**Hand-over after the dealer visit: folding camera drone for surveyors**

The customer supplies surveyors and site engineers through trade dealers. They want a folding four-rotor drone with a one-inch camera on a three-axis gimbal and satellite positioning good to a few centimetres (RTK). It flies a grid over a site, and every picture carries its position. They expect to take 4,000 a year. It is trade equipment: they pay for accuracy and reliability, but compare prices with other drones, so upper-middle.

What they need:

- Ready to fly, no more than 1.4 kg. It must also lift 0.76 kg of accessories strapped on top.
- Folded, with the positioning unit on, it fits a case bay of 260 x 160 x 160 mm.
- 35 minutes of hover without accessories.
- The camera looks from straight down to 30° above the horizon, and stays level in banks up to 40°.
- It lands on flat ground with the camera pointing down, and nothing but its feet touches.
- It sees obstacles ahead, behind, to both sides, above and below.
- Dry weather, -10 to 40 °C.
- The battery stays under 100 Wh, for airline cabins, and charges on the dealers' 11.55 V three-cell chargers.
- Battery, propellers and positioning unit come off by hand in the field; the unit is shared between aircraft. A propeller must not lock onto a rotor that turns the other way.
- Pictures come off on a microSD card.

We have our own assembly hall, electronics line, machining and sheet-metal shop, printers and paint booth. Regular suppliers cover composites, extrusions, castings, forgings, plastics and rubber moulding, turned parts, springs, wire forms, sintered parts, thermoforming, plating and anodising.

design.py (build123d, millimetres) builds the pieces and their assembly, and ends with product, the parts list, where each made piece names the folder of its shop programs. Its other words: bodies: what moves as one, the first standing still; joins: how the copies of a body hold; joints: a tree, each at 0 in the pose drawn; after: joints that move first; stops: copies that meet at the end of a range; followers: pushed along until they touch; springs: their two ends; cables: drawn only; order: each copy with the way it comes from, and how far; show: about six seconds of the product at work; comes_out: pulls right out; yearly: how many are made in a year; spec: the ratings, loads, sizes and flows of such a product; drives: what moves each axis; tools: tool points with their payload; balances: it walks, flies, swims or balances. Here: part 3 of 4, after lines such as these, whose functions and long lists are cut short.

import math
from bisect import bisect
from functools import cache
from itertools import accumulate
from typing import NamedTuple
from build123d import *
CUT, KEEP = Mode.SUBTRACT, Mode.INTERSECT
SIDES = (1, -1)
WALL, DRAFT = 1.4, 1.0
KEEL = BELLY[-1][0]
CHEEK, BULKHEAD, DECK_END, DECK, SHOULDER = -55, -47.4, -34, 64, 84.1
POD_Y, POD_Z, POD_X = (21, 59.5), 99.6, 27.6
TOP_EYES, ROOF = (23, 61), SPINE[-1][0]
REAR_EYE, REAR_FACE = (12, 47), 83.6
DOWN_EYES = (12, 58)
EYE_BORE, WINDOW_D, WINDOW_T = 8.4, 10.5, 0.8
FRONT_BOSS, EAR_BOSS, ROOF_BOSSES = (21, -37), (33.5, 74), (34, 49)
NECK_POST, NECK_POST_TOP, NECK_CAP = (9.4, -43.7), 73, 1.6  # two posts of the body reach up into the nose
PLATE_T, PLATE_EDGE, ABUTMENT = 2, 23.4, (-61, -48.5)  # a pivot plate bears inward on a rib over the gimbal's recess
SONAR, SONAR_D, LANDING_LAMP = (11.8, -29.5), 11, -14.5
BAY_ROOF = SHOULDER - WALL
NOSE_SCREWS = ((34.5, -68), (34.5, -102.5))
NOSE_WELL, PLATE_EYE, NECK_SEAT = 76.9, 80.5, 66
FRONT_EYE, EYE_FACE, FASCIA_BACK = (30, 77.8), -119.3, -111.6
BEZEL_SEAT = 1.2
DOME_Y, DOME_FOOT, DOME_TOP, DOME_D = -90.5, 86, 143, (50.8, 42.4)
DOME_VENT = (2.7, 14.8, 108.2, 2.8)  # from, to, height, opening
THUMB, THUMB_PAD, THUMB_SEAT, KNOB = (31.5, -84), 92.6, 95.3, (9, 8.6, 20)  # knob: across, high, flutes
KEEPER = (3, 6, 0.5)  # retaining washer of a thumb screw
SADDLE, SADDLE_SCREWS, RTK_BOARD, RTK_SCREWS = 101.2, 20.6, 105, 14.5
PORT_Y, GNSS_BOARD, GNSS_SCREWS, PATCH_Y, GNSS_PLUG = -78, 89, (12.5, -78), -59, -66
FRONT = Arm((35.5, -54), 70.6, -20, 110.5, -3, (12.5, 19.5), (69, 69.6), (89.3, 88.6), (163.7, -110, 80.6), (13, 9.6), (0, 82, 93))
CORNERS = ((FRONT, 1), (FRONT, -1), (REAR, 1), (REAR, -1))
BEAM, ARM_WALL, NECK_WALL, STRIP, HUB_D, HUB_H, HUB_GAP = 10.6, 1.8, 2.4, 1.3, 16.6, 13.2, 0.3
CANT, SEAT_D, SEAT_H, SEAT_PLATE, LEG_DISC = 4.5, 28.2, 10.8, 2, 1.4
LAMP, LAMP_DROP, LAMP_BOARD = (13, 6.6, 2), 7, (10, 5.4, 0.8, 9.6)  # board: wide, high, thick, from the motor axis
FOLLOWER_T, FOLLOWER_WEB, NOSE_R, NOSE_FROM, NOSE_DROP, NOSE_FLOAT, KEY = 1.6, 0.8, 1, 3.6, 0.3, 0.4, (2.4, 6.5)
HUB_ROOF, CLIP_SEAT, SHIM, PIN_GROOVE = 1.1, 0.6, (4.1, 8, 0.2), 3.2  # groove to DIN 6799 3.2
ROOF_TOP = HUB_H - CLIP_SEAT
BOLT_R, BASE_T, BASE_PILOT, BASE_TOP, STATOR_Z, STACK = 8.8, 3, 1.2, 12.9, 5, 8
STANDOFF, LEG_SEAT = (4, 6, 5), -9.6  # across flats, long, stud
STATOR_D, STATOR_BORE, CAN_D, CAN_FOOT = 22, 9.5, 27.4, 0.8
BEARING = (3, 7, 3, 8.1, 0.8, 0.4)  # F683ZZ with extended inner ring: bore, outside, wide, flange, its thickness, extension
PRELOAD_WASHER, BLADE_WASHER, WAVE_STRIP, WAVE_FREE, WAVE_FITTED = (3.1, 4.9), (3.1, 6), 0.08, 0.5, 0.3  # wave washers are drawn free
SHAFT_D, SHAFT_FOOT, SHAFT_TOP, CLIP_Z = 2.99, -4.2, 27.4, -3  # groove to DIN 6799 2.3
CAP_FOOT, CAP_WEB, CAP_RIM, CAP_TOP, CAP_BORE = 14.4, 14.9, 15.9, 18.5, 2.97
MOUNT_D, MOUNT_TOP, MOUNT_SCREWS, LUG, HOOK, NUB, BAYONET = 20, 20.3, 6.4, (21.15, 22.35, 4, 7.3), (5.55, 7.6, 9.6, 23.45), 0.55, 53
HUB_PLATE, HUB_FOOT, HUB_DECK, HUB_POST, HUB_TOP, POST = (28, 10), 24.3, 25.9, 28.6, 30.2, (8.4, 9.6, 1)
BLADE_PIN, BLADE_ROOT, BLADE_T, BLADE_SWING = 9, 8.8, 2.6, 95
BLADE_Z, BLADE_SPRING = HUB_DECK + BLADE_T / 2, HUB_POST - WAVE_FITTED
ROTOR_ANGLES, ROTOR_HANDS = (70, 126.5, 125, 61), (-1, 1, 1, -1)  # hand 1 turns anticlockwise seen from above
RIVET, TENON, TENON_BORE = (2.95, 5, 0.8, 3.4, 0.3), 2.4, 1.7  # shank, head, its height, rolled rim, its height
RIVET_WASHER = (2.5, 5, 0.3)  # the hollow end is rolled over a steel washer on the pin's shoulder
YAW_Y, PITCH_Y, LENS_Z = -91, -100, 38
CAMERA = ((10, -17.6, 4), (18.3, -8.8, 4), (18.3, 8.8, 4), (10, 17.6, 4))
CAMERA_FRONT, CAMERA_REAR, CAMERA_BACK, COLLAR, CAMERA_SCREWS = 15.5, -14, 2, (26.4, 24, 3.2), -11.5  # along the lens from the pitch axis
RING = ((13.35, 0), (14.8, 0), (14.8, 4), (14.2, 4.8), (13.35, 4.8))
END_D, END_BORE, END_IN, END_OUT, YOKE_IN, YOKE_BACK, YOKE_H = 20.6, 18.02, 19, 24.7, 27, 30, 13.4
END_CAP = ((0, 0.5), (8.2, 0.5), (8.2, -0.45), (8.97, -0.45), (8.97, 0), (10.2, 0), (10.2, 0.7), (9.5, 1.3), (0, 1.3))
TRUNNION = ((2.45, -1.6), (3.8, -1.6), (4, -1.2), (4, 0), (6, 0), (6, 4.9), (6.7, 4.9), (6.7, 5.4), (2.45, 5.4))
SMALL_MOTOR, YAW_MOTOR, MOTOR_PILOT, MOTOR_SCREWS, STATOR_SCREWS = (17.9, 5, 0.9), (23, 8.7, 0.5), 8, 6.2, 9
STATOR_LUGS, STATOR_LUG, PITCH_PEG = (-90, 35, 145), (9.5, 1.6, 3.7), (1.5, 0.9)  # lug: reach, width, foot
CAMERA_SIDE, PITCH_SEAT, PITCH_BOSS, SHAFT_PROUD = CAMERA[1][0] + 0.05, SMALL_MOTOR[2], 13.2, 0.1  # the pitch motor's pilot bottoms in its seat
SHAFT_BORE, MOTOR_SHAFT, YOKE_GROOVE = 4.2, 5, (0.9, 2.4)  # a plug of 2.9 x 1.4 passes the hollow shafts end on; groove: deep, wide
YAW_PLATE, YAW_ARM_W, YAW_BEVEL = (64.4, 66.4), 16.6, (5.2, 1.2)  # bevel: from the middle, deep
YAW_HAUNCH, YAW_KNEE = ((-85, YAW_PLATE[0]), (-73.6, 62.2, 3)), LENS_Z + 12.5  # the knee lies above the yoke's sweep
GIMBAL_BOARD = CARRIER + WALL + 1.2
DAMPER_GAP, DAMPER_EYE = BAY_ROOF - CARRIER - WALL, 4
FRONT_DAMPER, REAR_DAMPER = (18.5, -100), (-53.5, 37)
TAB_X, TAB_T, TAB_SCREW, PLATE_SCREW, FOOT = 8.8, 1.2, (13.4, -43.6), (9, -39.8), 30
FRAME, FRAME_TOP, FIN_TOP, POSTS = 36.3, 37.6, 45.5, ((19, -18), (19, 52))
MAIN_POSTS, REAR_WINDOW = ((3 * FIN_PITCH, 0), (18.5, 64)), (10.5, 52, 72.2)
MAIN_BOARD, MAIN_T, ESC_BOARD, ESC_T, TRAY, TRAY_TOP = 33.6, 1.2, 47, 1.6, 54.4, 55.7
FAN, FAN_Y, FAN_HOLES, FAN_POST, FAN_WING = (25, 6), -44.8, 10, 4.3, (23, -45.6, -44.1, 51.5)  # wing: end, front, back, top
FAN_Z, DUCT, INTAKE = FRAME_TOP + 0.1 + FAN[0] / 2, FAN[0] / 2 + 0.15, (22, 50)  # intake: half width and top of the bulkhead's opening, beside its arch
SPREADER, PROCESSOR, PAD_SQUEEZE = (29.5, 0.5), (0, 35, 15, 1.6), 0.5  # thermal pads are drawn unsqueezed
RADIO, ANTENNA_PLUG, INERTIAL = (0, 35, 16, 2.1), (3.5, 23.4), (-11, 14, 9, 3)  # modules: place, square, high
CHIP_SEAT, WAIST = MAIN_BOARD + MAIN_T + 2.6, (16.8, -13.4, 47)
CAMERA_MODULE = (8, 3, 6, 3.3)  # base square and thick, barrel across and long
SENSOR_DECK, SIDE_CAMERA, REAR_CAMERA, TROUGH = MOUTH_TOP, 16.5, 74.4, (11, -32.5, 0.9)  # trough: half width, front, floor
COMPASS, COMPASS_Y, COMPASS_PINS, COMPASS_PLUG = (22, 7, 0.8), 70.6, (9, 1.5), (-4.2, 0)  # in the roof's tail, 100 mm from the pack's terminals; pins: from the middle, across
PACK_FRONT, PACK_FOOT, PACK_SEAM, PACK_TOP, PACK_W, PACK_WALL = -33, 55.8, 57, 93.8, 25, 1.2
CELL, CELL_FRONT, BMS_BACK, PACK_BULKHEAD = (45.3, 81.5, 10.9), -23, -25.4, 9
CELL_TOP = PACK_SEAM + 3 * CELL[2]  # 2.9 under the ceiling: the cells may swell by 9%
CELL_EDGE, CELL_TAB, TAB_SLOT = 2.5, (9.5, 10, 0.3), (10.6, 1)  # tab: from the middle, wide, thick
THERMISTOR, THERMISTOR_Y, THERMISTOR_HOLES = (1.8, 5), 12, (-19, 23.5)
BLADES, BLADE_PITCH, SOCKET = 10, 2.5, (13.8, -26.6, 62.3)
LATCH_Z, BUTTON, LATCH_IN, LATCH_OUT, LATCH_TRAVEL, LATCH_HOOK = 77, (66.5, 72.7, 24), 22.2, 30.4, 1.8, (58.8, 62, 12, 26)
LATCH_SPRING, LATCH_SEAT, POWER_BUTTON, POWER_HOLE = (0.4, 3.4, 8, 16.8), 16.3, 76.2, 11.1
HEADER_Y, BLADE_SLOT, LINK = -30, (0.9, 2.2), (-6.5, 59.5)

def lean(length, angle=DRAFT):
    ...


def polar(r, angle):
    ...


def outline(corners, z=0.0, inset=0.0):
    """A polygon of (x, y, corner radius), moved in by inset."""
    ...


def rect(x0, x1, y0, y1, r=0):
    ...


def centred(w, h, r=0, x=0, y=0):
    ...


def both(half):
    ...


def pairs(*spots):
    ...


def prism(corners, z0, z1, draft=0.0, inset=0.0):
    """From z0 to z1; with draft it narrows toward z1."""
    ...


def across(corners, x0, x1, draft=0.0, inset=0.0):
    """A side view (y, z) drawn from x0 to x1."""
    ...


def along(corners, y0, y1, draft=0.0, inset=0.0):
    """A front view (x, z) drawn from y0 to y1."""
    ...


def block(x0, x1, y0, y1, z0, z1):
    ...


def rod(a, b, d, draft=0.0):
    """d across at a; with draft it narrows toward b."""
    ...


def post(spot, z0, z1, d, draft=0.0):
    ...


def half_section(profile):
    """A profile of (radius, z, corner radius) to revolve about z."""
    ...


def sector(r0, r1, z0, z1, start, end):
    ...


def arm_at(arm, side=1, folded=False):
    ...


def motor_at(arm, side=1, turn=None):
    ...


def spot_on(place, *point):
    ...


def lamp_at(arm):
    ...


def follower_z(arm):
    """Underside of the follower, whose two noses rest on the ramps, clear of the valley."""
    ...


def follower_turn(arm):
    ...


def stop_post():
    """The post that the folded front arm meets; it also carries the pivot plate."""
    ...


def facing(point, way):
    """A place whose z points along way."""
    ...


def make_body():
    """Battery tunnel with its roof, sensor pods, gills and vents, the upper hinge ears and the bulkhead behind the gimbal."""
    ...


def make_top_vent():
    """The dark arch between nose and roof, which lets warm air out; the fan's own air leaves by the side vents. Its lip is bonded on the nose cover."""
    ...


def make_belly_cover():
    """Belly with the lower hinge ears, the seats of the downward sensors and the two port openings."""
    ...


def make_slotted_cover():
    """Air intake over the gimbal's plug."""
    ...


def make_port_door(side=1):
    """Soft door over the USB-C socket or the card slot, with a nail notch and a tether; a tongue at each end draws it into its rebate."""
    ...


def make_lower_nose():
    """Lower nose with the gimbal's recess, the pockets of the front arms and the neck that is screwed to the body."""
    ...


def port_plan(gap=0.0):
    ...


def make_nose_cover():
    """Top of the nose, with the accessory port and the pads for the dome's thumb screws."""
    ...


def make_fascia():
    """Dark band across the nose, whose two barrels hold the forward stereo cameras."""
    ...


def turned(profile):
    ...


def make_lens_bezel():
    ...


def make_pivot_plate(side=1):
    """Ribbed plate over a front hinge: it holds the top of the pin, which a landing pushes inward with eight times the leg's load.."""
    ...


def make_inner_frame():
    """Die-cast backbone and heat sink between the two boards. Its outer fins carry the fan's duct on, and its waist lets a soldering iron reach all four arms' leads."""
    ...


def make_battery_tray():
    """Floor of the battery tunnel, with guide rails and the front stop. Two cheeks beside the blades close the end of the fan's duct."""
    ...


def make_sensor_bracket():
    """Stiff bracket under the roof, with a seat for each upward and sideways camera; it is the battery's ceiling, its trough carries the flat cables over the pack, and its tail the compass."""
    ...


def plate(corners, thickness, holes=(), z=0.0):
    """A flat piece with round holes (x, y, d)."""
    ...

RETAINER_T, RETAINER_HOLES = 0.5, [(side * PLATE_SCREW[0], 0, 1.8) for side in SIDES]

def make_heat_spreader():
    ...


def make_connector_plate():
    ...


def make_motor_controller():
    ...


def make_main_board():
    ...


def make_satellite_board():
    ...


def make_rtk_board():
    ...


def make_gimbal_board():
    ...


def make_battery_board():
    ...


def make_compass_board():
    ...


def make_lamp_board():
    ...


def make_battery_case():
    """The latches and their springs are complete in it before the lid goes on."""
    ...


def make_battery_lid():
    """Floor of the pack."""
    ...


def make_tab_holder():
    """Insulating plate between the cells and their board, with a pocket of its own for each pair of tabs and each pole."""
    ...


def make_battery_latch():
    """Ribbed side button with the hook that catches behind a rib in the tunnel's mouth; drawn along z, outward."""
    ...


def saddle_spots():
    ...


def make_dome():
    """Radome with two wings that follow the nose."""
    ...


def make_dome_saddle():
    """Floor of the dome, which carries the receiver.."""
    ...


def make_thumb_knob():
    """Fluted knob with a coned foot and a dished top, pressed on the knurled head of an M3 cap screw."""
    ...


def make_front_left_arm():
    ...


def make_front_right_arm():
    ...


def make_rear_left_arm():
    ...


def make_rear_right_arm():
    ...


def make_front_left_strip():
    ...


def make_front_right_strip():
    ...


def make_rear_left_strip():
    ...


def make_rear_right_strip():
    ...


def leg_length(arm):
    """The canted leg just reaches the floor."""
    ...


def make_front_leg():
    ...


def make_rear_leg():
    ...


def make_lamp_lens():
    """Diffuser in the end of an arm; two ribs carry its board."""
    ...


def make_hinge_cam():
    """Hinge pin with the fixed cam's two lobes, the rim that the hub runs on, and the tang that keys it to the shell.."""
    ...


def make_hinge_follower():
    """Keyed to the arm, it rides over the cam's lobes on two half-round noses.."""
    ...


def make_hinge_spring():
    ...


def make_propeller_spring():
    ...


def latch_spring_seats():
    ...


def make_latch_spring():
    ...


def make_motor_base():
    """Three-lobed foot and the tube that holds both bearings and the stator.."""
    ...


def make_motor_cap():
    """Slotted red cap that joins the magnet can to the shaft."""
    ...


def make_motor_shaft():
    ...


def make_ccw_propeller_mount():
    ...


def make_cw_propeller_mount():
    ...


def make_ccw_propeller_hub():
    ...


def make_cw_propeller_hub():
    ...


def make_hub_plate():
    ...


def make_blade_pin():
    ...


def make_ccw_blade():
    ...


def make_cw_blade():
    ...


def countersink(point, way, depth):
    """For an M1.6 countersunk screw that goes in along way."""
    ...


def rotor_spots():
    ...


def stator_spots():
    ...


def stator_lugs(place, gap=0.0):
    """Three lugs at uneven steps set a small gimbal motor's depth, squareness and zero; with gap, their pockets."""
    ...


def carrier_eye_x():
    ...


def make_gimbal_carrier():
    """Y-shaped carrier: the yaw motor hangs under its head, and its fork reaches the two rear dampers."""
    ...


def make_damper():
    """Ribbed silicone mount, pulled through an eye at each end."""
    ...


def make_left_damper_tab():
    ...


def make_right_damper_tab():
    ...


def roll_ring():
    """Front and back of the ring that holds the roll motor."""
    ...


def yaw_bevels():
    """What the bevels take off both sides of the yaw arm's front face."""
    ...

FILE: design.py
def yaw_arm(machined):
    """Cranked arm from the yaw motor down to the roll motor, with an open channel for the cables."""
    (front, back), (under, top), w = roll_ring(), YAW_PLATE, YAW_ARM_W / 2
    with BuildPart() as arm:
        add(across([(YAW_Y, under), *YAW_HAUNCH, (front + 0.3, YAW_KNEE), (front + 0.3, LENS_Z + 5), (back - 0.3, LENS_Z + 5), (back - 0.3, YAW_KNEE + 0.5), (-69.4, top, 5), (YAW_Y, top)], -w - 1, w + 1))
        add(along([(-w - 0.3, LENS_Z), (w + 0.3, LENS_Z), (w - 0.2, top + 1), (0.2 - w, top + 1)], -95, -60), mode=KEEP)
        add(yaw_bevels(), mode=CUT)
        add([post((0, YAW_Y), under, top, YAW_MOTOR[0]), rod((0, front, LENS_Z), (0, back, LENS_Z), END_D)])
        channel = across([(YAW_Y, top - 0.95), (-71, top - 0.95, 3), (back - 1.6, LENS_Z + 9.5), (back - 1.5, LENS_Z + 7), (-55, LENS_Z + 7), (-55, 70), (YAW_Y, 70)], -5, 5)
        add(channel & along([(-2.2, LENS_Z), (2.2, LENS_Z), (3, 70), (-3, 70)], -95, -50), mode=CUT)
        add([post((0, YAW_Y), top - 0.95, 70, MOTOR_PILOT + 0.1), *stator_lugs(ROLL_AT, 0.05)], mode=CUT)
        if machined:
            add([rod((0, -80, LENS_Z), (0, -55, LENS_Z), END_BORE)] + [countersink((x, y + YAW_Y, under), (0, 0, 1), 3) for x, y in rotor_spots()], mode=CUT)
    return arm.part


def make_yaw_arm():
    return yaw_arm(machined=True)


YOKE_NOTCH = rect(7, 13.2, -2.2, 2.2, 0.8)  # for the camera's cable


def yoke_gap():
    """The room between the yoke's arms, about the pitch axis, and the groove in which the cables lie clear of the camera; both open to the front for draft."""
    plan, (deep, wide) = both([(END_IN + 0.5, -25), (END_IN + 0.05, 11), (END_IN - 0.05, 19.6, 3), (10.6, YOKE_IN, 3)]), YOKE_GROOVE
    groove = prism(plan, -5, 5, 0, -deep) & across([(-26, -wide / 2 - 0.9), (YOKE_BACK, -wide / 2), (YOKE_BACK, wide / 2), (-26, wide / 2 + 0.9)], -30, 30)
    return prism(plan, -15, 15) + groove


def pitch_pockets():
    return stator_lugs(Pos(0, -PITCH_Y, -LENS_Z) * PITCH_AT, 0.05)


def yoke_body(machined):
    """U between the roll motor and the two ends of the pitch axis; drawn about the middle of that axis."""
    h = YOKE_H / 2
    with BuildPart() as yoke:
        extrude(Face(outline(both([(END_OUT - 0.3, 0), (END_OUT - 0.7, 20.6, 3), (12, YOKE_BACK, 3)]), -10)), 20, dir=(0, 0, 1))
        add(across([(0, -h - 0.3), (YOKE_BACK + 1, 0.3 - h), (YOKE_BACK + 1, h - 0.3), (0, h + 0.3)], -30, 30), mode=KEEP)
        add([rod((-END_OUT, 0, 0), (END_OUT, 0, 0), END_D), rod((0, YOKE_IN - 1, 0), (0, YOKE_BACK, 0), 20)])
        add([yoke_gap(), across(YOKE_NOTCH, -30, -15, 1), *pitch_pockets()], mode=CUT)
        if machined:
            add([rod((-30, 0, 0), (30, 0, 0), END_BORE), rod((0, 20, 0), (0, 35, 0), MOTOR_PILOT + 0.1)] + [countersink((x, YOKE_IN, z), (0, 1, 0), 4) for x, z in rotor_spots()], mode=CUT)
    return yoke.part


def make_yoke():
    return yoke_body(machined=True)


def make_gimbal_cap():
    return turned(END_CAP)

def make_yoke_cover():
    """Keyhole-shaped cover over an end of the pitch axis and the arm behind it; drawn along z, outward, with the arm toward +y."""
    (_, floor), (hollow, _), (_, foot), (spigot, _), _, (rim, _), *_ = END_CAP
    top = floor + 1
    tail = both([(YOKE_H / 2 + 0.25, 0), (YOKE_H / 2 - 0.1, 20, 1.2)])
    with BuildPart() as cover:
        add([post((0, 0), 0, top, 2 * rim, 2), prism(tail, 0, top, 2)])
        fillet(cover.edges().group_by(Axis.Z)[-1], 0.5)
        add([post((0, 0), 0, foot, 2 * spigot, 2), *[prism(centred(1, 8, 0.4, side * (YOKE_H / 2 - 1.2), 15), 0, -0.4, 2) for side in SIDES]])
        add(post((0, 0), foot - 0.1, floor, 2 * hollow, 2), mode=CUT)
        add(prism(rect(-2.2, 2.2, 7, 13, 0.8), foot - 0.1, floor, 2), mode=CUT)  # way for the camera's cable
    return cover.part


def make_trunnion():
    return turned(TRUNNION)


def camera_screws():
    """Head and inward direction of the four screws in the housing's chamfers; the lens looks along z."""
    a, b = Vector(CAMERA[3][:2]), Vector(CAMERA[2][:2])
    way = Vector((b - a).Y, -(b - a).X).normalized()
    head = (a + b) / 2 + way * lean(CAMERA_SCREWS - CAMERA_REAR, 0.6)
    return [((i * head.X, j * head.Y, CAMERA_SCREWS), (i * way.X, j * way.Y, 0)) for i in SIDES for j in SIDES]


def camera_housing(machined):
    """Chamfered shell, drawn about the pitch axis with the lens along z."""
    with BuildPart() as housing:
        add(prism(both(CAMERA), CAMERA_REAR, CAMERA_FRONT, 0.6))
        chamfer(housing.edges().group_by(Axis.Z)[-1], 0.6)
        add(post((0, 0), CAMERA_FRONT, CAMERA_FRONT + COLLAR[2], COLLAR[0] + 0.15, 1))
        add(prism(both(CAMERA), CAMERA_REAR - 1, CAMERA_FRONT - WALL, 0.8, WALL), mode=CUT)
        add(post((0, 0), 10, 25, COLLAR[1] + 0.3, 1), mode=CUT)
        add([prism(rect(x, 17.6, -w, w, 0.9), CAMERA_FRONT - 1, -w - 0.2, 0.6) for x, w in ((PITCH_BOSS, 2.6), (15.7, 5))])  # takes the screw through the pitch motor's shaft
        if machined:
            add([rod((-20, 0, 0), (-15, 0, 0), MOTOR_PILOT + 0.02), rod((20, 0, 0), (CAMERA_SIDE - PITCH_SEAT, 0, 0), MOTOR_PILOT + 0.05), rod((20, 0, 0), (10, 0, 0), 2.5)], mode=CUT)
            add(rod((20, 0, MOTOR_SCREWS), (CAMERA_SIDE - PITCH_PEG[1] - 0.3, 0, MOTOR_SCREWS), PITCH_PEG[0] + 0.1), mode=CUT)  # clocks the pitch motor
            add([countersink(*screw, 2.2) for screw in camera_screws()], mode=CUT)
    return housing.part


def make_camera_housing():
    return camera_housing(machined=True)


MODULE_SCREWS, MODULE_SEAT, MODULE_BACK = (13.4, 0), CAMERA_REAR + 3.8, CAMERA_REAR + 1.5  # the lens module's two ears lie on posts, its back on a thermal pad


def camera_back(machined):
    """Back of the camera: heat sink and seat of the lens module."""
    with BuildPart() as back:
        add(prism(both(CAMERA), CAMERA_REAR, CAMERA_REAR - CAMERA_BACK, 25))
        for head, way in camera_screws():
            lug = Vector(head) + Vector(way) * (WALL + 1.75)
            add(Pos(lug.X, lug.Y) * Rot(0, 0, math.degrees(math.atan2(way[1], way[0]))) * prism(centred(3.3, 5, 0.8), CAMERA_REAR, CAMERA_SCREWS + 2.2, 1.5))
        add([post(p, CAMERA_REAR, MODULE_SEAT, 4.4, 2) for p in pairs(MODULE_SCREWS)])
        if machined:
            add([rod(Vector(head) + Vector(way), Vector(head) + Vector(way) * 6, 1.6) for head, way in camera_screws()] + [post(p, 0, MODULE_SEAT - 3.6, 1.6) for p in pairs(MODULE_SCREWS)], mode=CUT)
    return back.part


def make_camera_back():
    return camera_back(machined=True)


def make_lens_ring():
    """Knurled ring round the camera's window."""
    return turned(RING)


# ---- Bought parts, to their catalogue sizes
def cross_recess(top, wide):
    return [prism(centred(*size), top + 0.1, top - wide * 0.35) for size in ((wide, wide / 4), (wide / 4, wide))]


def pan_screw(d, length, head, high, point):
    with BuildPart() as screw:
        revolve(half_section([(0, -length), (d / 2 - point[0], -length), (d / 2, point[1] - length), (d / 2, 0), (head / 2, 0), (head / 2, high, high * 0.55), (0, high)]), Axis.Z)
        add(cross_recess(high, d * 1.05), mode=CUT)
    return screw.part


def tapping_screw(length):
    return pan_screw(2.2, length, 4.2, 1.8, (0.9, 1.76))


def machine_screw(d, length):
    return pan_screw(d, length, 2 * d, 0.8 * d, (0.2, 0.2))


def cap_screw(d, length, head, key):
    with BuildPart() as screw:
        revolve(half_section([(0, -length), (0.38 * d, -length), (d / 2, 0.12 * d - length), (d / 2, 0), (head / 2, 0), (head / 2, 0.9 * d), (head / 2 - 0.1 * d, d), (0, d)]), Axis.Z)
        with BuildSketch(Plane.XY.offset(d)):
            RegularPolygon(key / 2, 6, major_radius=False)
        extrude(amount=-0.55 * d, mode=CUT)
    return screw.part


def make_button_screw():
    """ISO 7380 M2.5 x 10."""
    with BuildPart() as screw:
        revolve(half_section([(0, -10), (0.95, -10), (1.25, -9.7), (1.25, 0), (2.35, 0), (2.35, 0.2), (2.15, 0.56), (0.95, 1.4), (0, 1.4)]), Axis.Z)
        with BuildSketch(Plane.XY.offset(1.4)):
            RegularPolygon(0.75, 6, major_radius=False)
        extrude(amount=-0.9, mode=CUT)
    return screw.part


def flush_screw(d, length, head):
    with BuildPart() as screw:
        revolve(half_section([(0, -length), (d / 2 - 0.2, -length), (d / 2, 0.2 - length), (d / 2, (d - head) / 2), (head / 2, 0), (0, 0)]), Axis.Z)
        add(cross_recess(0, d), mode=CUT)
    return screw.part


def make_insert():
    return turned(rect(1.5, 2, -4, 0))


def e_clip(groove, d):
    """DIN 6799."""
    with BuildPart() as clip:
        with BuildSketch():
            Circle(d / 2)
            Circle(groove / 2 + 0.01, mode=CUT)
            Polygon((0, -0.41 * groove), (d / 2 + 0.2, -0.57 * groove), (d / 2 + 0.2, 0.57 * groove), (0, 0.41 * groove), align=None, mode=CUT)
        extrude(amount=0.6)
    return clip.part


def washer(bore, d, thick):
    return turned(rect(bore / 2, d / 2, 0, thick))


def wave_washer(bore, d):
    """Three waves, at their free height about the middle of the gap that they fill."""
    rise = (WAVE_FREE - WAVE_STRIP) / 2
    section = lambda a: Rot(0, 0, a) * Pos(0, 0, WAVE_FITTED / 2 + polar(rise, 3 * a)[0]) * half_section(rect(bore / 2, d / 2, -WAVE_STRIP / 2, WAVE_STRIP / 2))
    with BuildPart() as ring:
        for start in (30, 150, 270):
            loft([section(start + 15 * k) for k in range(9)])
    return ring.part


def make_standoff():
    """M2, male and female."""
    flats, length, stud = STANDOFF
    with BuildPart() as standoff:
        with BuildSketch():
            RegularPolygon(flats / 2, 6, major_radius=False)
        extrude(amount=length)
        revolve(half_section([(0, -stud), (0.8, -stud), (1, 0.2 - stud), (1, 0), (0, 0)]), Axis.Z)
        add(post((0, 0), length - 4.8, length, 2), mode=CUT)
    return standoff.part


def make_bearing_inner():
    bore, _, wide, _, flange, more = BEARING
    low, high, track = flange - wide - more, flange + more, flange - wide / 2
    return turned([(bore / 2, low), (2.15, low), (2.15, track - 0.5), (3, track - 0.5), (3, track + 0.5), (2.15, track + 0.5), (2.15, high), (bore / 2, high)])


def make_bearing_outer():
    _, d, wide, rim, flange, _ = BEARING
    track = flange - wide / 2
    return turned([(2.2, flange - wide), (d / 2, flange - wide), (d / 2, 0), (rim / 2, 0), (rim / 2, flange), (2.2, flange), (2.2, track + 0.52), (3.05, track + 0.52), (3.05, track - 0.52), (2.2, track - 0.52)])


def make_idler_inner():
    return turned(rect(6, 7, 0, 4))


def make_idler_outer():
    return turned(rect(7.05, 9, 0, 4))


def make_stator():
    """Twelve wound teeth."""
    with BuildPart() as stator:
        with BuildSketch(Plane.XY.offset(STATOR_Z)):
            Circle(STATOR_D / 2)
            Circle(STATOR_D / 2 - 0.8, mode=CUT)
            with PolarLocations(STATOR_D / 2, 12, 15):
                Rectangle(3, 1.3, mode=CUT)
            Circle(6.2)
            with PolarLocations(8.2, 12):
                Rectangle(4.6, 1.8)
            Circle(STATOR_BORE / 2, mode=CUT)
        extrude(amount=STACK)
        add([Rot(0, 0, 30 * k) * across(rect(-1.65, 1.65, STATOR_Z - 1.6, STATOR_Z + STACK + 1.5, 1.2), 6.5, 10) for k in range(12)])
    return stator.part


def make_magnet_can():
    """Steel can with fourteen magnets, and a seam under its top ring."""
    with BuildPart() as can:
        r, seam = CAN_D / 2, CAP_RIM - 2.3
        revolve(half_section([(12.73, CAN_FOOT), (r, CAN_FOOT, 0.3), (r, seam - 0.25), (r - 0.25, seam), (r, seam + 0.25), (r, CAP_RIM), (12.73, CAP_RIM)]), Axis.Z)
        add([sector(STATOR_D / 2 + 0.25, 12.8, STATOR_Z - 0.3, STATOR_Z + STACK + 0.3, a, a + 20) for a in (k * 360 / 14 for k in range(14))])
    return can.part


def gimbal_rotor(size, pegged=False):
    """Bell with its pilot and hollow shaft, and three tapped holes or a peg; its face lies at z = 0. A slot in the pilot lets the cables out; the pegged one takes a screw instead."""
    d, length, pilot = size
    floor, rim, end, shaft, bore = 0.42 * length, d / 2 - 0.55, length + SHAFT_PROUD, MOTOR_SHAFT / 2, 1.6 if pegged else SHAFT_BORE / 2
    with BuildPart() as rotor:
        revolve(half_section([(bore, -pilot, 0.3), (MOTOR_PILOT / 2, -pilot), (MOTOR_PILOT / 2, 0), (rim, 0), (rim, 0.78 * length - (length > 6)), (rim - 1.1, 0.78 * length - (length > 6)), (rim - 1.1, floor), (shaft, floor), (shaft, end), (bore, end, 0.3)]), Axis.Z)
        if pegged:
            add(post(rotor_spots()[0], -PITCH_PEG[1], 0.1, PITCH_PEG[0]))
        else:
            add([post(p, -1, floor + 0.1, 1.6) for p in rotor_spots()], mode=CUT)
        if length > 6:
            add(block(-2.3, 2.3, 0, 5, -1, 0), mode=CUT)
    return rotor.part


def gimbal_stator(size):
    """Base with nine wound teeth, bearings and Hall angle sensor."""
    d, length, _ = size
    base, low = 0.8 * length - (length > 6), 0.42 * length + 0.15
    with BuildPart() as stator:
        revolve(half_section([(MOTOR_SHAFT / 2 + 0.05, low), (4, low), (4, base), (d / 2, base), (d / 2, length), (MOTOR_SHAFT / 2 + 0.05, length)]), Axis.Z)
        add([sector(3.9, d / 2 - 1.85, low, base + 0.1, 40 * k, 40 * k + 32) for k in range(9)])
        if length > 6:
            add([post(p, length + 1, base + 0.05, 1.6) for p in stator_spots()], mode=CUT)
        else:
            add([sector(d / 2 - 0.4, d / 2, 1.2, base + 0.1, 115, 425), *stator_lugs(Location())])  # case, open where the cable leaves
    return stator.part


def make_lens_module():
    """One-inch sensor, inertial chip, iris and lens behind a mask with an oblong opening."""
    front = CAMERA_FRONT + COLLAR[2] - 0.3
    with BuildPart() as module:
        add([prism(centred(24, 24, 8), MODULE_BACK, -3) - [post(p, -20, MODULE_SEAT, 5) for p in pairs(MODULE_SCREWS)] - [post(p, MODULE_SEAT + 1, 0, 4) for p in pairs(MODULE_SCREWS)],
             prism(centred(2 * MODULE_SCREWS[0] + 4, 5, 2), MODULE_SEAT, MODULE_SEAT + 1), post((0, 0), -3, 13, 21), post((0, 0), 13, front, COLLAR[1] - 0.4)])
        add([post(p, -20, 0, 1.8) for p in pairs(MODULE_SCREWS)] + [prism(centred(14.6, 11, 2), front + 0.1, front - 2, 25)], mode=CUT)
        add(Pos(0, 0, front - 2) * Solid.revolve(half_section([(0, 0), (4.6, 0), (4.6, 0.7), (3.4, 0.7), (3, 0.3), (1.6, 1, 3), (0, 1)]), 360, Axis.Z))
    return module.part


def disc(d, high):
    with BuildPart() as piece:
        Cylinder(d / 2, high, align=(Align.CENTER, Align.CENTER, Align.MIN))
    return piece.part


def brick(w, d, h, r=0.0):
    return plate(centred(w, d, r), h)


def make_cell():
    """Pouch with rounded long edges."""
    wide, long, thick = CELL
    with BuildPart() as cell:
        extrude(Plane.XZ * Face(outline(rect(-wide / 2, wide / 2, 0, thick, CELL_EDGE))), long / 2, both=True)
    return cell.part


def make_thermistor():
    d, long = THERMISTOR
    return turned([(0, 0), (0.45, 0), (d / 2, long / 2, 3), (d / 2, long, 0.85), (0, long)])


def make_vision_camera():
    side, base, d, barrel = CAMERA_MODULE
    with BuildPart() as camera:
        extrude(Face(outline(centred(side, side, 0.6))), base, dir=(0, 0, 1))
        revolve(half_section([(0, base), (d / 2, base), (d / 2, base + barrel), (1.9, base + barrel), (1.2, base + barrel - 0.6), (0, base + barrel - 0.4)]), Axis.Z)
    return camera.part


def make_sonar():
    """Transducer with its mesh face, in a rubber sleeve."""
    with BuildPart() as sonar:
        revolve(half_section([(0, 0.7), (3.9, 0.7), (3.9, 0), (SONAR_D / 2, 0, 0.5), (SONAR_D / 2, 5.6), (0, 5.6)]), Axis.Z)
        add([Rot(0, 0, a) * prism(centred(2 * math.sqrt(4.3 ** 2 - y * y), 0.3, 0, 0, y), 0.4, 0.8) for a in (45, 135) for y in (-3, -1.8, -0.6, 0.6, 1.8, 3)])
    return sonar.part


def make_landing_lamp():
    return turned([(0, 0.2), (1.4, 0.2, 1), (2, 0.8), (3, 0.8), (4.4, 0), (SONAR_D / 2, 0), (SONAR_D / 2, 4.4), (0, 4.4)])


def make_fan():
    size, deep = FAN
    with BuildPart() as fan:
        with BuildSketch():
            RectangleRounded(size, size, 2)
            Circle(size / 2 - 0.8, mode=CUT)
            Circle(6)
            with GridLocations(2 * FAN_HOLES, 2 * FAN_HOLES, 2, 2):
                Circle(1.1, mode=CUT)
        extrude(amount=deep)
        add([Rot(0, 0, a) * block(5, 12.2, -0.6, 0.6, 0, 0.8) for a in (45, 135, 225, 315)])
        add([Rot(0, 0, k * 360 / 7) * across([(-2, 1.4), (-1.4, 1.2), (2, 5.2), (1.4, 5.4)], 5.3, 11.1) for k in range(7)])
    return fan.part


def blade_places():
    return [(k - (BLADES - 1) / 2) * BLADE_PITCH for k in range(BLADES)]


def make_blade_header():
    """Ten upright blades, 2.5 pitch."""
    foot = ESC_BOARD + ESC_T
    with BuildPart() as header:
        add(prism(centred(28, 5.6, 0, 0, HEADER_Y), foot, PACK_FOOT - 0.3))
        add([across([(-32.2, foot), (-28, foot), (-28, 60.8, 1), (-32.2, 60.8, 0.3)], x - 0.4, x + 0.4) for x in blade_places()])
    return header.part


def make_blade_socket():
    half, back, top = SOCKET
    with BuildPart() as socket:
        add(block(-half, half, PACK_FRONT, back, PACK_FOOT + 0.1, top))
        add([block(x - 0.43, x + 0.43, -40, back - 0.9, 50, top - 1) for x in blade_places()], mode=CUT)
        add([prism([(x - 1.1, PACK_FRONT - 0.1), (x + 1.1, PACK_FRONT - 0.1), (x + 0.4, PACK_FRONT + 0.8), (x - 0.4, PACK_FRONT + 0.8)], 50, top - 1) for x in blade_places()], mode=CUT)  # funnels
    return socket.part


def make_cable_sleeve():
    return turned(rect(2, 2.5, TRUNNION[0][1], TRUNNION[-1][1]))


def make_power_button():
    return turned([(0, 0), (6.5, 0), (6.5, 2), (5.5, 2), (5.5, 4.6), (4.3, 4.6), (4.3, 4.3), (3.9, 4.3), (3.9, 4.8), (0, 4.8)])


def make_helix_antenna():
    return turned([(0, 0), (16, 0), (16, 1.6), (13, 1.6), (13, 29), (12, 29), (12, 1.6), (0, 1.6)])


def make_vent_mesh():
    """Honeycomb mesh, bent to the inside of the dome."""
    a, b, z, h = DOME_VENT
    r = DOME_D[0] / 2 - WALL - (DOME_D[0] - DOME_D[1]) / 2 * (z - DOME_FOOT + WALL) / (DOME_TOP - DOME_FOOT) - 0.04
    with BuildPart() as mesh:
        add(Solid.revolve(half_section([(r + 0.2, z - 2.7), (r - 0.2, z + 2.7), (r - 0.5, z + 2.7), (r - 0.1, z - 2.7)]), 35, Axis.Z).rotate(Axis.Z, -107.5))
        add([along([(x + u, z + y + v) for u, v in (polar(0.75, 30 + 60 * i) for i in range(6))], -30, -15) for row, y in enumerate((-0.7, 0.7)) for x in ((k - 3.25 + row / 2) * 1.6 for k in range(7))], mode=CUT)
    return mesh.part


def make_port_plug():
    """USB Type-C tongue shell, 8.25 x 2.4, on an upright body."""
    with BuildPart() as plug:
        add([prism(port_plan(), RTK_BOARD, GNSS_BOARD + 9.1), prism(centred(8.25, 2.4, 1.15, 0, PORT_Y), GNSS_BOARD + 9.1, GNSS_BOARD + 2.4)])
    return plug.part


def make_port_socket():
    """USB Type-C mouth, 8.34 x 2.56."""
    with BuildPart() as socket:
        add(prism(port_plan(), GNSS_BOARD + 1, GNSS_BOARD + 8.6))
        add(prism(centred(8.34, 2.56, 1.2, 0, PORT_Y), GNSS_BOARD + 2.3, 100), mode=CUT)
    return socket.part


# ---- Where the moving parts stand
UP, DOWN, AHEAD, ASTERN = (0, 0, 1), (0, 0, -1), (0, -1, 0), (0, 1, 0)
FLIP = Rot(180, 0, 0)
CORNER_NAMES = ("front left", "front right", "rear left", "rear right")
ARM_PLACES = [arm_at(arm, side) for arm, side in CORNERS]
MOTOR_PLACES = [motor_at(arm, side) for arm, side in CORNERS]
ROTOR_PLACES = [motor_at(arm, side, turn) for (arm, side), turn in zip(CORNERS, ROTOR_ANGLES)]
BLADE_PLACES = [[rotor * Rot(0, 0, a) * Pos(BLADE_PIN, 0, BLADE_Z) for a in (0, 180)] for rotor in ROTOR_PLACES]
LAMP_PLACES = [place * Pos(lamp_at(arm).position.X, side * lamp_at(arm).position.Y, lamp_at(arm).position.Z) for place, (arm, side) in zip(ARM_PLACES, CORNERS)]
FOLLOWER_PLACES = [place * Pos(0, 0, follower_z(arm)) * Rot(0, 0, side * follower_turn(arm)) for place, (arm, side) in zip(ARM_PLACES, CORNERS)]
BEARING_PLACES = [motor * seat for motor in MOTOR_PLACES for seat in (Pos(0, 0, -BASE_PILOT) * FLIP, Pos(0, 0, BASE_TOP))]
CAMERA_AT = Pos(0, PITCH_Y, LENS_Z) * Plane.XZ.location
YAW_AT = Pos(0, YAW_Y, YAW_PLATE[1])
ROLL_AT = Plane((0, PITCH_Y + YOKE_BACK, LENS_Z), x_dir=(-1, 0, 0), z_dir=ASTERN).location
PITCH_AT, IDLER_AT = (Plane((side * CAMERA_SIDE, PITCH_Y, LENS_Z), x_dir=(0, 0, -side), z_dir=(side, 0, 0)).location for side in SIDES)
THERMISTOR_AT = (CELL_EDGE - CELL[0] / 2 - math.sqrt((CELL_EDGE + THERMISTOR[0] / 2) ** 2 - CELL_EDGE ** 2), THERMISTOR_Y, CELL_TOP - CELL[2])  # in the groove between two cells
MODULE_LONG = CAMERA_MODULE[1] + CAMERA_MODULE[3]
# Twelve vision cameras and their windows: base of the camera, inner face of the window, way of looking
EYES = ([((x, FASCIA_BACK - 0.1, z), (x, EYE_FACE + BEZEL_SEAT, z), AHEAD) for x, z in pairs(FRONT_EYE)]
        + [((side * SIDE_CAMERA, y, POD_Z), (side * (POD_X - WINDOW_T), y, POD_Z), (side, 0, 0)) for y in POD_Y for side in SIDES]
        + [((0, y, ROOF - WINDOW_T - 0.3 - MODULE_LONG), (0, y, ROOF - WINDOW_T), UP) for y in TOP_EYES]
        + [((x, REAR_CAMERA, z), (x, REAR_FACE - WINDOW_T, z), ASTERN) for x, z in pairs(REAR_EYE)]
        + [((0, y, MAIN_BOARD), (0, y, KEEL + WINDOW_T), DOWN) for y in DOWN_EYES])


def square(point, way):
    """A place whose z points along way, square to the airframe."""
    return Plane(point, x_dir=(0, 1, 0) if way[0] else (1, 0, 0), z_dir=way).location


def from_below(spot, z):
    return Pos(*spot, z) * FLIP


if __name__ == "__main__":
    shell_screw, long_screw, belly_screw = (tapping_screw(length) for length in (6.5, 9.5, 13))
    leg_screw, mount_screw, gimbal_screw, small_screw = cap_screw(2, 5, 3.8, 1.5), flush_screw(2, 5, 4.48), flush_screw(1.6, 5, 3), machine_screw(1.6, 4)
    main_screw, cover_screw, tray_screw, fan_screw, yaw_screw, thumb_screw = machine_screw(2, 4), machine_screw(2, 6), machine_screw(2, 8), machine_screw(2, 10), machine_screw(1.6, 6), cap_screw(3, 6, 5.5, 2.5)
    window, vision_camera, bezel, sonar, damper, yoke_cover = disc(WINDOW_D, WINDOW_T), make_vision_camera(), make_lens_bezel(), make_sonar(), make_damper(), make_yoke_cover()
    front_leg, rear_leg, leg_antenna, lens, lamp_board = make_front_leg(), make_rear_leg(), brick(5.6, 0.8, 56), make_lamp_lens(), make_lamp_board()
    cam, follower, hinge_spring, shim, hinge_clip = make_hinge_cam(), make_hinge_follower(), make_hinge_spring(), washer(*SHIM), e_clip(PIN_GROOVE, 7)
    base, stator, can, cap, shaft, clip, inner, outer = make_motor_base(), make_stator(), make_magnet_can(), make_motor_cap(), make_motor_shaft(), e_clip(2.3, 6), make_bearing_inner(), make_bearing_outer()
    cw_mount, ccw_mount, prop_spring, hub_plate, pin = make_cw_propeller_mount(), make_ccw_propeller_mount(), make_propeller_spring(), make_hub_plate(), make_blade_pin()
    cw_hub, ccw_hub, cw_blade, ccw_blade = make_cw_propeller_hub(), make_ccw_propeller_hub(), make_cw_blade(), make_ccw_blade()
    standoff, keeper, rivet_washer, preload_washer, blade_washer = make_standoff(), washer(*KEEPER), washer(*RIVET_WASHER), wave_washer(*PRELOAD_WASHER), wave_washer(*BLADE_WASHER)
    cell, latch, latch_spring, knob, insert, mesh = make_cell(), make_battery_latch(), make_latch_spring(), make_thumb_knob(), make_insert(), make_vent_mesh()
    assembly = Compound(children=[
        Location() * make_body(),  # Body-1
        Location() * make_belly_cover(),  # Belly cover-1
        Location() * make_slotted_cover(),  # Slotted cover-1
        Location() * make_port_door(1),  # Left port door-1
        Location() * make_port_door(-1),  # Right port door-1
        Location() * make_lower_nose(),  # Lower nose-1
        Location() * make_nose_cover(),  # Nose cover-1
        Location() * make_fascia(),  # Fascia-1
        Location() * make_top_vent(),  # Top vent-1
        *[square(seat, way) * bezel for _, seat, way in EYES[:2]],  # Lens bezel
        *[square(seat, way) * window for _, seat, way in EYES],  # Sensor window
        *[square(foot, way) * vision_camera for foot, _, way in EYES],  # Vision camera
        Location() * make_sensor_bracket(),  # Sensor bracket-1
        Pos(0, COMPASS_Y, SENSOR_DECK + 1.3) * make_compass_board(),  # Compass board-1
        *[from_below((0, y), SENSOR_DECK + 2.1) * shell_screw for y in ROOF_BOSSES],  # Shell screw
        *[Pos(*p, NECK_SEAT) * shell_screw for p in pairs(FRONT_BOSS)],  # Shell screw
        *[from_below(p, NOSE_WELL) * shell_screw for p in pairs(NOSE_SCREWS[1])],  # Shell screw
        *[from_below((x, y + DOME_Y), SADDLE) * shell_screw for x, y in saddle_spots()],  # Shell screw
        *[from_below(p, NOSE_WELL) * long_screw for p in pairs(NOSE_SCREWS[0])],  # Nose screw
        *[Pos(*p, NECK_POST_TOP + NECK_CAP) * long_screw for p in pairs(NECK_POST)],  # Nose screw
        *[Pos(*p, SHOULDER + PLATE_T) * long_screw for p in pairs(stop_post())],  # Nose screw
        *[from_below(p, 30.6) * belly_screw for p in pairs(FRONT_BOSS, EAR_BOSS)],  # Belly screw
        *[Pos(*p, KEEL + 0.4) * sonar for p in pairs(SONAR)],  # Ultrasonic transducer
        Pos(0, LANDING_LAMP, KEEL - 0.6) * make_landing_lamp(),  # Landing lamp-1
        Pos(0, 0, SPREADER[0]) * make_heat_spreader(),  # Heat spreader-1
        Location() * make_inner_frame(),  # Inner frame-1
        Pos(0, 0, ESC_BOARD) * make_motor_controller(),  # Motor controller board-1
        Location() * make_blade_header(),  # Battery connector-1
        Pos(0, 18, FIN_TOP - PAD_SQUEEZE) * brick(27, 50, ESC_BOARD - FIN_TOP + PAD_SQUEEZE),  # Controller thermal pad-1
        Location() * make_battery_tray(),  # Battery tray-1
        *[Pos(*p, ESC_BOARD + ESC_T + 1.6) * tray_screw for p in pairs(*POSTS)],  # Tray screw
        Pos(0, 0, MAIN_BOARD + MAIN_T) * Rot(0, 180, 0) * make_main_board(),  # Main board-1
        *[from_below(p, MAIN_BOARD) * main_screw for p in pairs(*MAIN_POSTS)],  # Main board screw
        Pos(*PROCESSOR[:2], MAIN_BOARD + MAIN_T) * brick(PROCESSOR[2], *PROCESSOR[2:]),  # Vision processor-1
        Pos(*PROCESSOR[:2], MAIN_BOARD + MAIN_T + PROCESSOR[3]) * brick(PROCESSOR[2], PROCESSOR[2], CHIP_SEAT - MAIN_BOARD - MAIN_T - PROCESSOR[3] + PAD_SQUEEZE),  # Processor thermal pad-1
        Pos(*RADIO[:2], MAIN_BOARD - RADIO[3]) * brick(RADIO[2], *RADIO[2:]),  # Radio module-1
        Pos(*RADIO[:2], sum(SPREADER)) * brick(RADIO[2], RADIO[2], MAIN_BOARD - RADIO[3] - sum(SPREADER) + PAD_SQUEEZE),  # Radio thermal pad-1
        Pos(*INERTIAL[:2], MAIN_BOARD - INERTIAL[3]) * brick(INERTIAL[2], *INERTIAL[2:], 1),  # Inertial module-1
        square((0, FAN_Y + FAN[1], FAN_Z), AHEAD) * make_fan(),  # Fan-1
        *[square((side * FAN_HOLES, FAN_Y, FAN_Z - FAN_HOLES), AHEAD) * fan_screw for side in SIDES],  # Fan screw
        Pos(0, 0, GNSS_BOARD) * make_satellite_board(),  # Satellite board-1
        Pos(0, PATCH_Y, GNSS_BOARD + 1) * brick(18, 18, 4, 2),  # Patch antenna-1
        Location() * make_port_socket(),  # Accessory socket-1
        *[Pos(*p, GNSS_BOARD + 1) * shell_screw for p in pairs(GNSS_SCREWS)],  # Shell screw
        *[Pos(side * RTK_SCREWS, DOME_Y, RTK_BOARD + 1) * shell_screw for side in SIDES],  # Shell screw
        Location() * make_dome(),  # Dome-1
        Pos(0, DOME_Y) * make_dome_saddle(),  # Dome saddle-1
        *[Pos(0, DOME_Y) * Rot(0, 0, side * 23.5) * mesh for side in SIDES],  # Vent mesh
        Pos(0, DOME_Y, RTK_BOARD) * make_rtk_board(),  # RTK board-1
        Pos(0, DOME_Y, DOME_TOP - WALL - 29) * make_helix_antenna(),  # RTK antenna-1
        Location() * make_port_plug(),  # Accessory plug-1
        *[Pos(*p, THUMB_PAD) * insert for p in pairs(THUMB)],  # Thread insert
        *[Pos(*p, THUMB_SEAT) * thumb_screw for p in pairs(THUMB)],  # Thumb screw
        *[Pos(*p, THUMB_PAD + 0.05) * keeper for p in pairs(THUMB)],  # Retaining washer
        *[Pos(*p, THUMB_SEAT + 0.2) * knob for p in pairs(THUMB)],  # Thumb knob
        Location() * make_battery_case(),  # Battery case-1
        Location() * make_battery_lid(),  # Battery lid-1
        *[Pos(0, CELL_FRONT + CELL[1] / 2, PACK_SEAM + k * CELL[2]) * cell for k in range(3)],  # Cell
        square(THERMISTOR_AT, ASTERN) * make_thermistor(),  # Cell thermistor-1
        square((0, BMS_BACK, PACK_SEAM), AHEAD) * make_tab_holder(),  # Tab holder-1
        Pos(0, CELL_FRONT + CELL[1] / 2, CELL_TOP) * brick(36, 76, PACK_TOP - PACK_WALL - CELL_TOP),  # Swelling pad-1
        square((0, BMS_BACK, PACK_SEAM), AHEAD) * make_battery_board(),  # Battery board-1
        Location() * make_blade_socket(),  # Battery socket-1
        square((0, POWER_BUTTON, LATCH_Z), ASTERN) * make_power_button(),  # Power button-1
        *[square((0, 0, LATCH_Z), (side, 0, 0)) * latch for side in SIDES],  # Battery latch
        *[square((side * latch_spring_seats()[0], sum(BUTTON[:2]) / 2, LATCH_Z), (side, 0, 0)) * latch_spring for side in SIDES],  # Latch spring
        ARM_PLACES[0] * make_front_left_arm(),  # Front left arm-1

        ARM_PLACES[1] * make_front_right_arm(),  # Front right arm-1
        ARM_PLACES[2] * make_rear_left_arm(),  # Rear left arm-1
        ARM_PLACES[3] * make_rear_right_arm(),  # Rear right arm-1
        ARM_PLACES[0] * make_front_left_strip(),  # Front left strip-1
        ARM_PLACES[1] * make_front_right_strip(),  # Front right strip-1
        ARM_PLACES[2] * make_rear_left_strip(),  # Rear left strip-1
        ARM_PLACES[3] * make_rear_right_strip(),  # Rear right strip-1
        Location() * make_pivot_plate(1),  # Left pivot plate-1
        Location() * make_pivot_plate(-1),  # Right pivot plate-1
        *[Pos(side * arm.pivot[0], arm.pivot[1], arm.hub - HUB_GAP) * cam for arm, side in CORNERS],  # Hinge cam
        *[place * follower for place in FOLLOWER_PLACES],  # Hinge follower
        *[place * Pos(0, 0, FOLLOWER_WEB) * hinge_spring for place in FOLLOWER_PLACES],  # Hinge spring
        *[place * Pos(0, 0, arm.hub + ROOF_TOP) * shim for place, (arm, _) in zip(ARM_PLACES, CORNERS)],  # Hinge shim
        *[place * Pos(0, 0, arm.hub + ROOF_TOP + SHIM[2]) * hinge_clip for place, (arm, _) in zip(ARM_PLACES, CORNERS)],  # Hinge clip
        *[place * front_leg for place in MOTOR_PLACES[:2]],  # Front leg
        *[place * rear_leg for place in MOTOR_PLACES[2:]],  # Rear leg
        *[place * Pos(0, 0, 1.55 - leg_length(FRONT)) * Rot(-0.5, 0, 0) * leg_antenna for place in MOTOR_PLACES[:2]],  # Leg antenna
        *[place * lens for place in LAMP_PLACES],  # Lamp lens
        *[place * square((LAMP_BOARD[3], 0, 0), (1, 0, 0)) * lamp_board for place in LAMP_PLACES],  # Lamp board
        *[place * base for place in MOTOR_PLACES],  # Motor base
        *[place * from_below(polar(BOLT_R, a), -SEAT_PLATE) * standoff for place in MOTOR_PLACES for a in (60, 180, 300)],  # Motor standoff
        *[place * from_below(polar(BOLT_R, a), LEG_SEAT) * leg_screw for place in MOTOR_PLACES for a in (60, 180, 300)],  # Leg screw
        *[place * stator for place in MOTOR_PLACES],  # Motor stator
        *[place * outer for place in BEARING_PLACES],  # Bearing outer ring
        *[place * inner for place in BEARING_PLACES],  # Bearing inner ring
        *[place * can for place in ROTOR_PLACES],  # Motor rotor
        *[place * cap for place in ROTOR_PLACES],  # Motor cap
        *[place * shaft for place in ROTOR_PLACES],  # Motor shaft
        *[place * Pos(0, 0, CLIP_Z) * clip for place in ROTOR_PLACES],  # Shaft clip
        *[place * Pos(0, 0, CAP_FOOT - WAVE_FITTED) * preload_washer for place in ROTOR_PLACES],  # Preload washer
        *[place * cw_mount for place, hand in zip(ROTOR_PLACES, ROTOR_HANDS) if hand < 0],  # CW propeller mount
        *[place * ccw_mount for place, hand in zip(ROTOR_PLACES, ROTOR_HANDS) if hand > 0],  # CCW propeller mount
        *[place * Pos(side * MOUNT_SCREWS, 0, MOUNT_TOP) * mount_screw for place in ROTOR_PLACES for side in SIDES],  # Mount screw
        *[place * Pos(0, 0, CAP_TOP) * prop_spring for place in ROTOR_PLACES],  # Propeller spring
        *[place * cw_hub for place, hand in zip(ROTOR_PLACES, ROTOR_HANDS) if hand < 0],  # CW propeller hub
        *[place * ccw_hub for place, hand in zip(ROTOR_PLACES, ROTOR_HANDS) if hand > 0],  # CCW propeller hub
        *[place * hub_plate for place in ROTOR_PLACES],  # Hub plate
        *[place * Pos(side * BLADE_PIN, 0) * pin for place in ROTOR_PLACES for side in SIDES],  # Blade pin
        *[place * Pos(side * BLADE_PIN, 0, HUB_FOOT + RIVET[4]) * rivet_washer for place in ROTOR_PLACES for side in SIDES],  # Rivet washer
        *[place * Pos(side * BLADE_PIN, 0, BLADE_SPRING) * blade_washer for place in ROTOR_PLACES for side in SIDES],  # Blade washer
        *[place * cw_blade for places, hand in zip(BLADE_PLACES, ROTOR_HANDS) if hand < 0 for place in places],  # CW blade
        *[place * ccw_blade for places, hand in zip(BLADE_PLACES, ROTOR_HANDS) if hand > 0 for place in places],  # CCW blade
        Location() * make_gimbal_carrier(),  # Gimbal carrier-1
        *[Pos(*p, BAY_ROOF - DAMPER_GAP / 2) * damper for p in pairs(FRONT_DAMPER)],  # Damper
        *[square((side * (carrier_eye_x() - DAMPER_GAP / 2), *REAR_DAMPER), (1, 0, 0)) * damper for side in SIDES],  # Damper
        Location() * make_left_damper_tab(),  # Left damper tab-1
        Location() * make_right_damper_tab(),  # Right damper tab-1
        *[from_below(p, KEEL + 1.6) * cover_screw for p in pairs(TAB_SCREW)],  # Cover screw
        Pos(0, PLATE_SCREW[1], FOOT) * brick(11, 4.6, MAIN_BOARD - FOOT, 0.5),  # Gimbal connector-1
        Pos(0, PLATE_SCREW[1], FOOT - RETAINER_T) * make_connector_plate(),  # Connector plate-1
        *[from_below(p, FOOT - RETAINER_T) * small_screw for p in pairs(PLATE_SCREW)],  # Small screw
        *[CAMERA_AT * Pos(*p, MODULE_SEAT + 1) * small_screw for p in pairs(MODULE_SCREWS)],  # Small screw
        Pos(0, YAW_Y, GIMBAL_BOARD) * make_gimbal_board(),  # Gimbal board-1
        *[Pos(x, y + YAW_Y, GIMBAL_BOARD + 1) * yaw_screw for x, y in stator_spots()],  # Yaw motor screw
        YAW_AT * gimbal_stator(YAW_MOTOR),  # Yaw stator-1
        YAW_AT * gimbal_rotor(YAW_MOTOR),  # Yaw rotor-1
        Location() * make_yaw_arm(),  # Yaw arm-1
        ROLL_AT * gimbal_stator(SMALL_MOTOR),  # Roll stator-1
        ROLL_AT * gimbal_rotor(SMALL_MOTOR),  # Roll rotor-1
        Pos(0, PITCH_Y, LENS_Z) * make_yoke(),  # Yoke-1
        PITCH_AT * gimbal_stator(SMALL_MOTOR),  # Pitch stator-1
        PITCH_AT * gimbal_rotor(SMALL_MOTOR, pegged=True),  # Pitch rotor-1
        PITCH_AT * Pos(0, 0, SMALL_MOTOR[1] + SHAFT_PROUD) * make_button_screw(),  # Pitch screw-1
        IDLER_AT * make_trunnion(),  # Trunnion-1
        IDLER_AT * make_cable_sleeve(),  # Cable sleeve-1
        IDLER_AT * Pos(0, 0, 0.9) * make_idler_inner(),  # Idler inner ring-1
        IDLER_AT * Pos(0, 0, 0.9) * make_idler_outer(),  # Idler outer ring-1
        ROLL_AT * Pos(0, 0, END_OUT - CAMERA_SIDE) * make_gimbal_cap(),  # Gimbal cap-1
        *[place * Pos(0, 0, END_OUT - CAMERA_SIDE) * yoke_cover for place in (PITCH_AT, IDLER_AT)],  # Yoke cover
        *[from_below((x, y + YAW_Y), YAW_PLATE[0]) * gimbal_screw for x, y in rotor_spots()],  # Gimbal screw
        *[square((x, PITCH_Y + YOKE_IN, LENS_Z + z), AHEAD) * gimbal_screw for x, z in rotor_spots()],  # Gimbal screw
        *[CAMERA_AT * facing(head, -Vector(way)) * gimbal_screw for head, way in camera_screws()],  # Gimbal screw
        CAMERA_AT * make_camera_housing(),  # Camera housing-1
        CAMERA_AT * make_camera_back(),  # Camera back-1
        CAMERA_AT * make_lens_module(),  # Lens module-1
        CAMERA_AT * Pos(0, 0, CAMERA_REAR) * brick(16, 16, MODULE_BACK - CAMERA_REAR + PAD_SQUEEZE),  # Sensor thermal pad-1
        CAMERA_AT * Pos(0, 0, CAMERA_FRONT) * make_lens_ring(),  # Lens ring-1
        CAMERA_AT * Pos(0, 0, CAMERA_FRONT + COLLAR[2]) * disc(26.6, 1.1),  # Camera window-1
    ])


# ---- The product
ORANGE, BLACK, SILVER = "#ec6a22 plastic", "#2b2c2e plastic", "#b4b6ba paint"
PATCH = ", nylon locking patch"  # a dry patch, since liquid thread lock cracks the shells
ROTOR_MOTOR = "frameless brushless outrunner motor 2208, 12 slots, 14 magnets, 900 rpm/V, 11.55 V 14 A"


def made(name, material, finish, **more):
    return {name: {"folder": name.lower().replace(" ", "_"), "material": material, "finish": finish, **more}}


def bought(name, what, finish=None, material=None, grams=None, **more):
    return {name: {"bought": what, **{k: v for k, v in (("finish", finish), ("material", material), ("grams", grams)) if v}, **more}}


def tapped(spots, z0, z1):
    return [{"male": False, "d": 1.6, "pitch": 0.35, "from": [*p, z0], "to": [*p, z1]} for p in spots]


def some(name, first, last=None):
    return [f"{name}-{k}" for k in range(first, (last or first) + 1)]


def way_of(place, *way):
    return list((Vector(spot_on(place, *way)) - place.position).normalized())


def put(copies, way=None, travel=30, **more):
    return {"put": [copies] if isinstance(copies, str) else copies, **({"from": list(way), "travel": travel} if way else {}), **more}


def each(copies, ways, travel=20):
    return [put(copy, way, travel) for copy, way in zip(copies, ways)]


def group(name, *steps):
    return {"group": name, "steps": list(steps)}
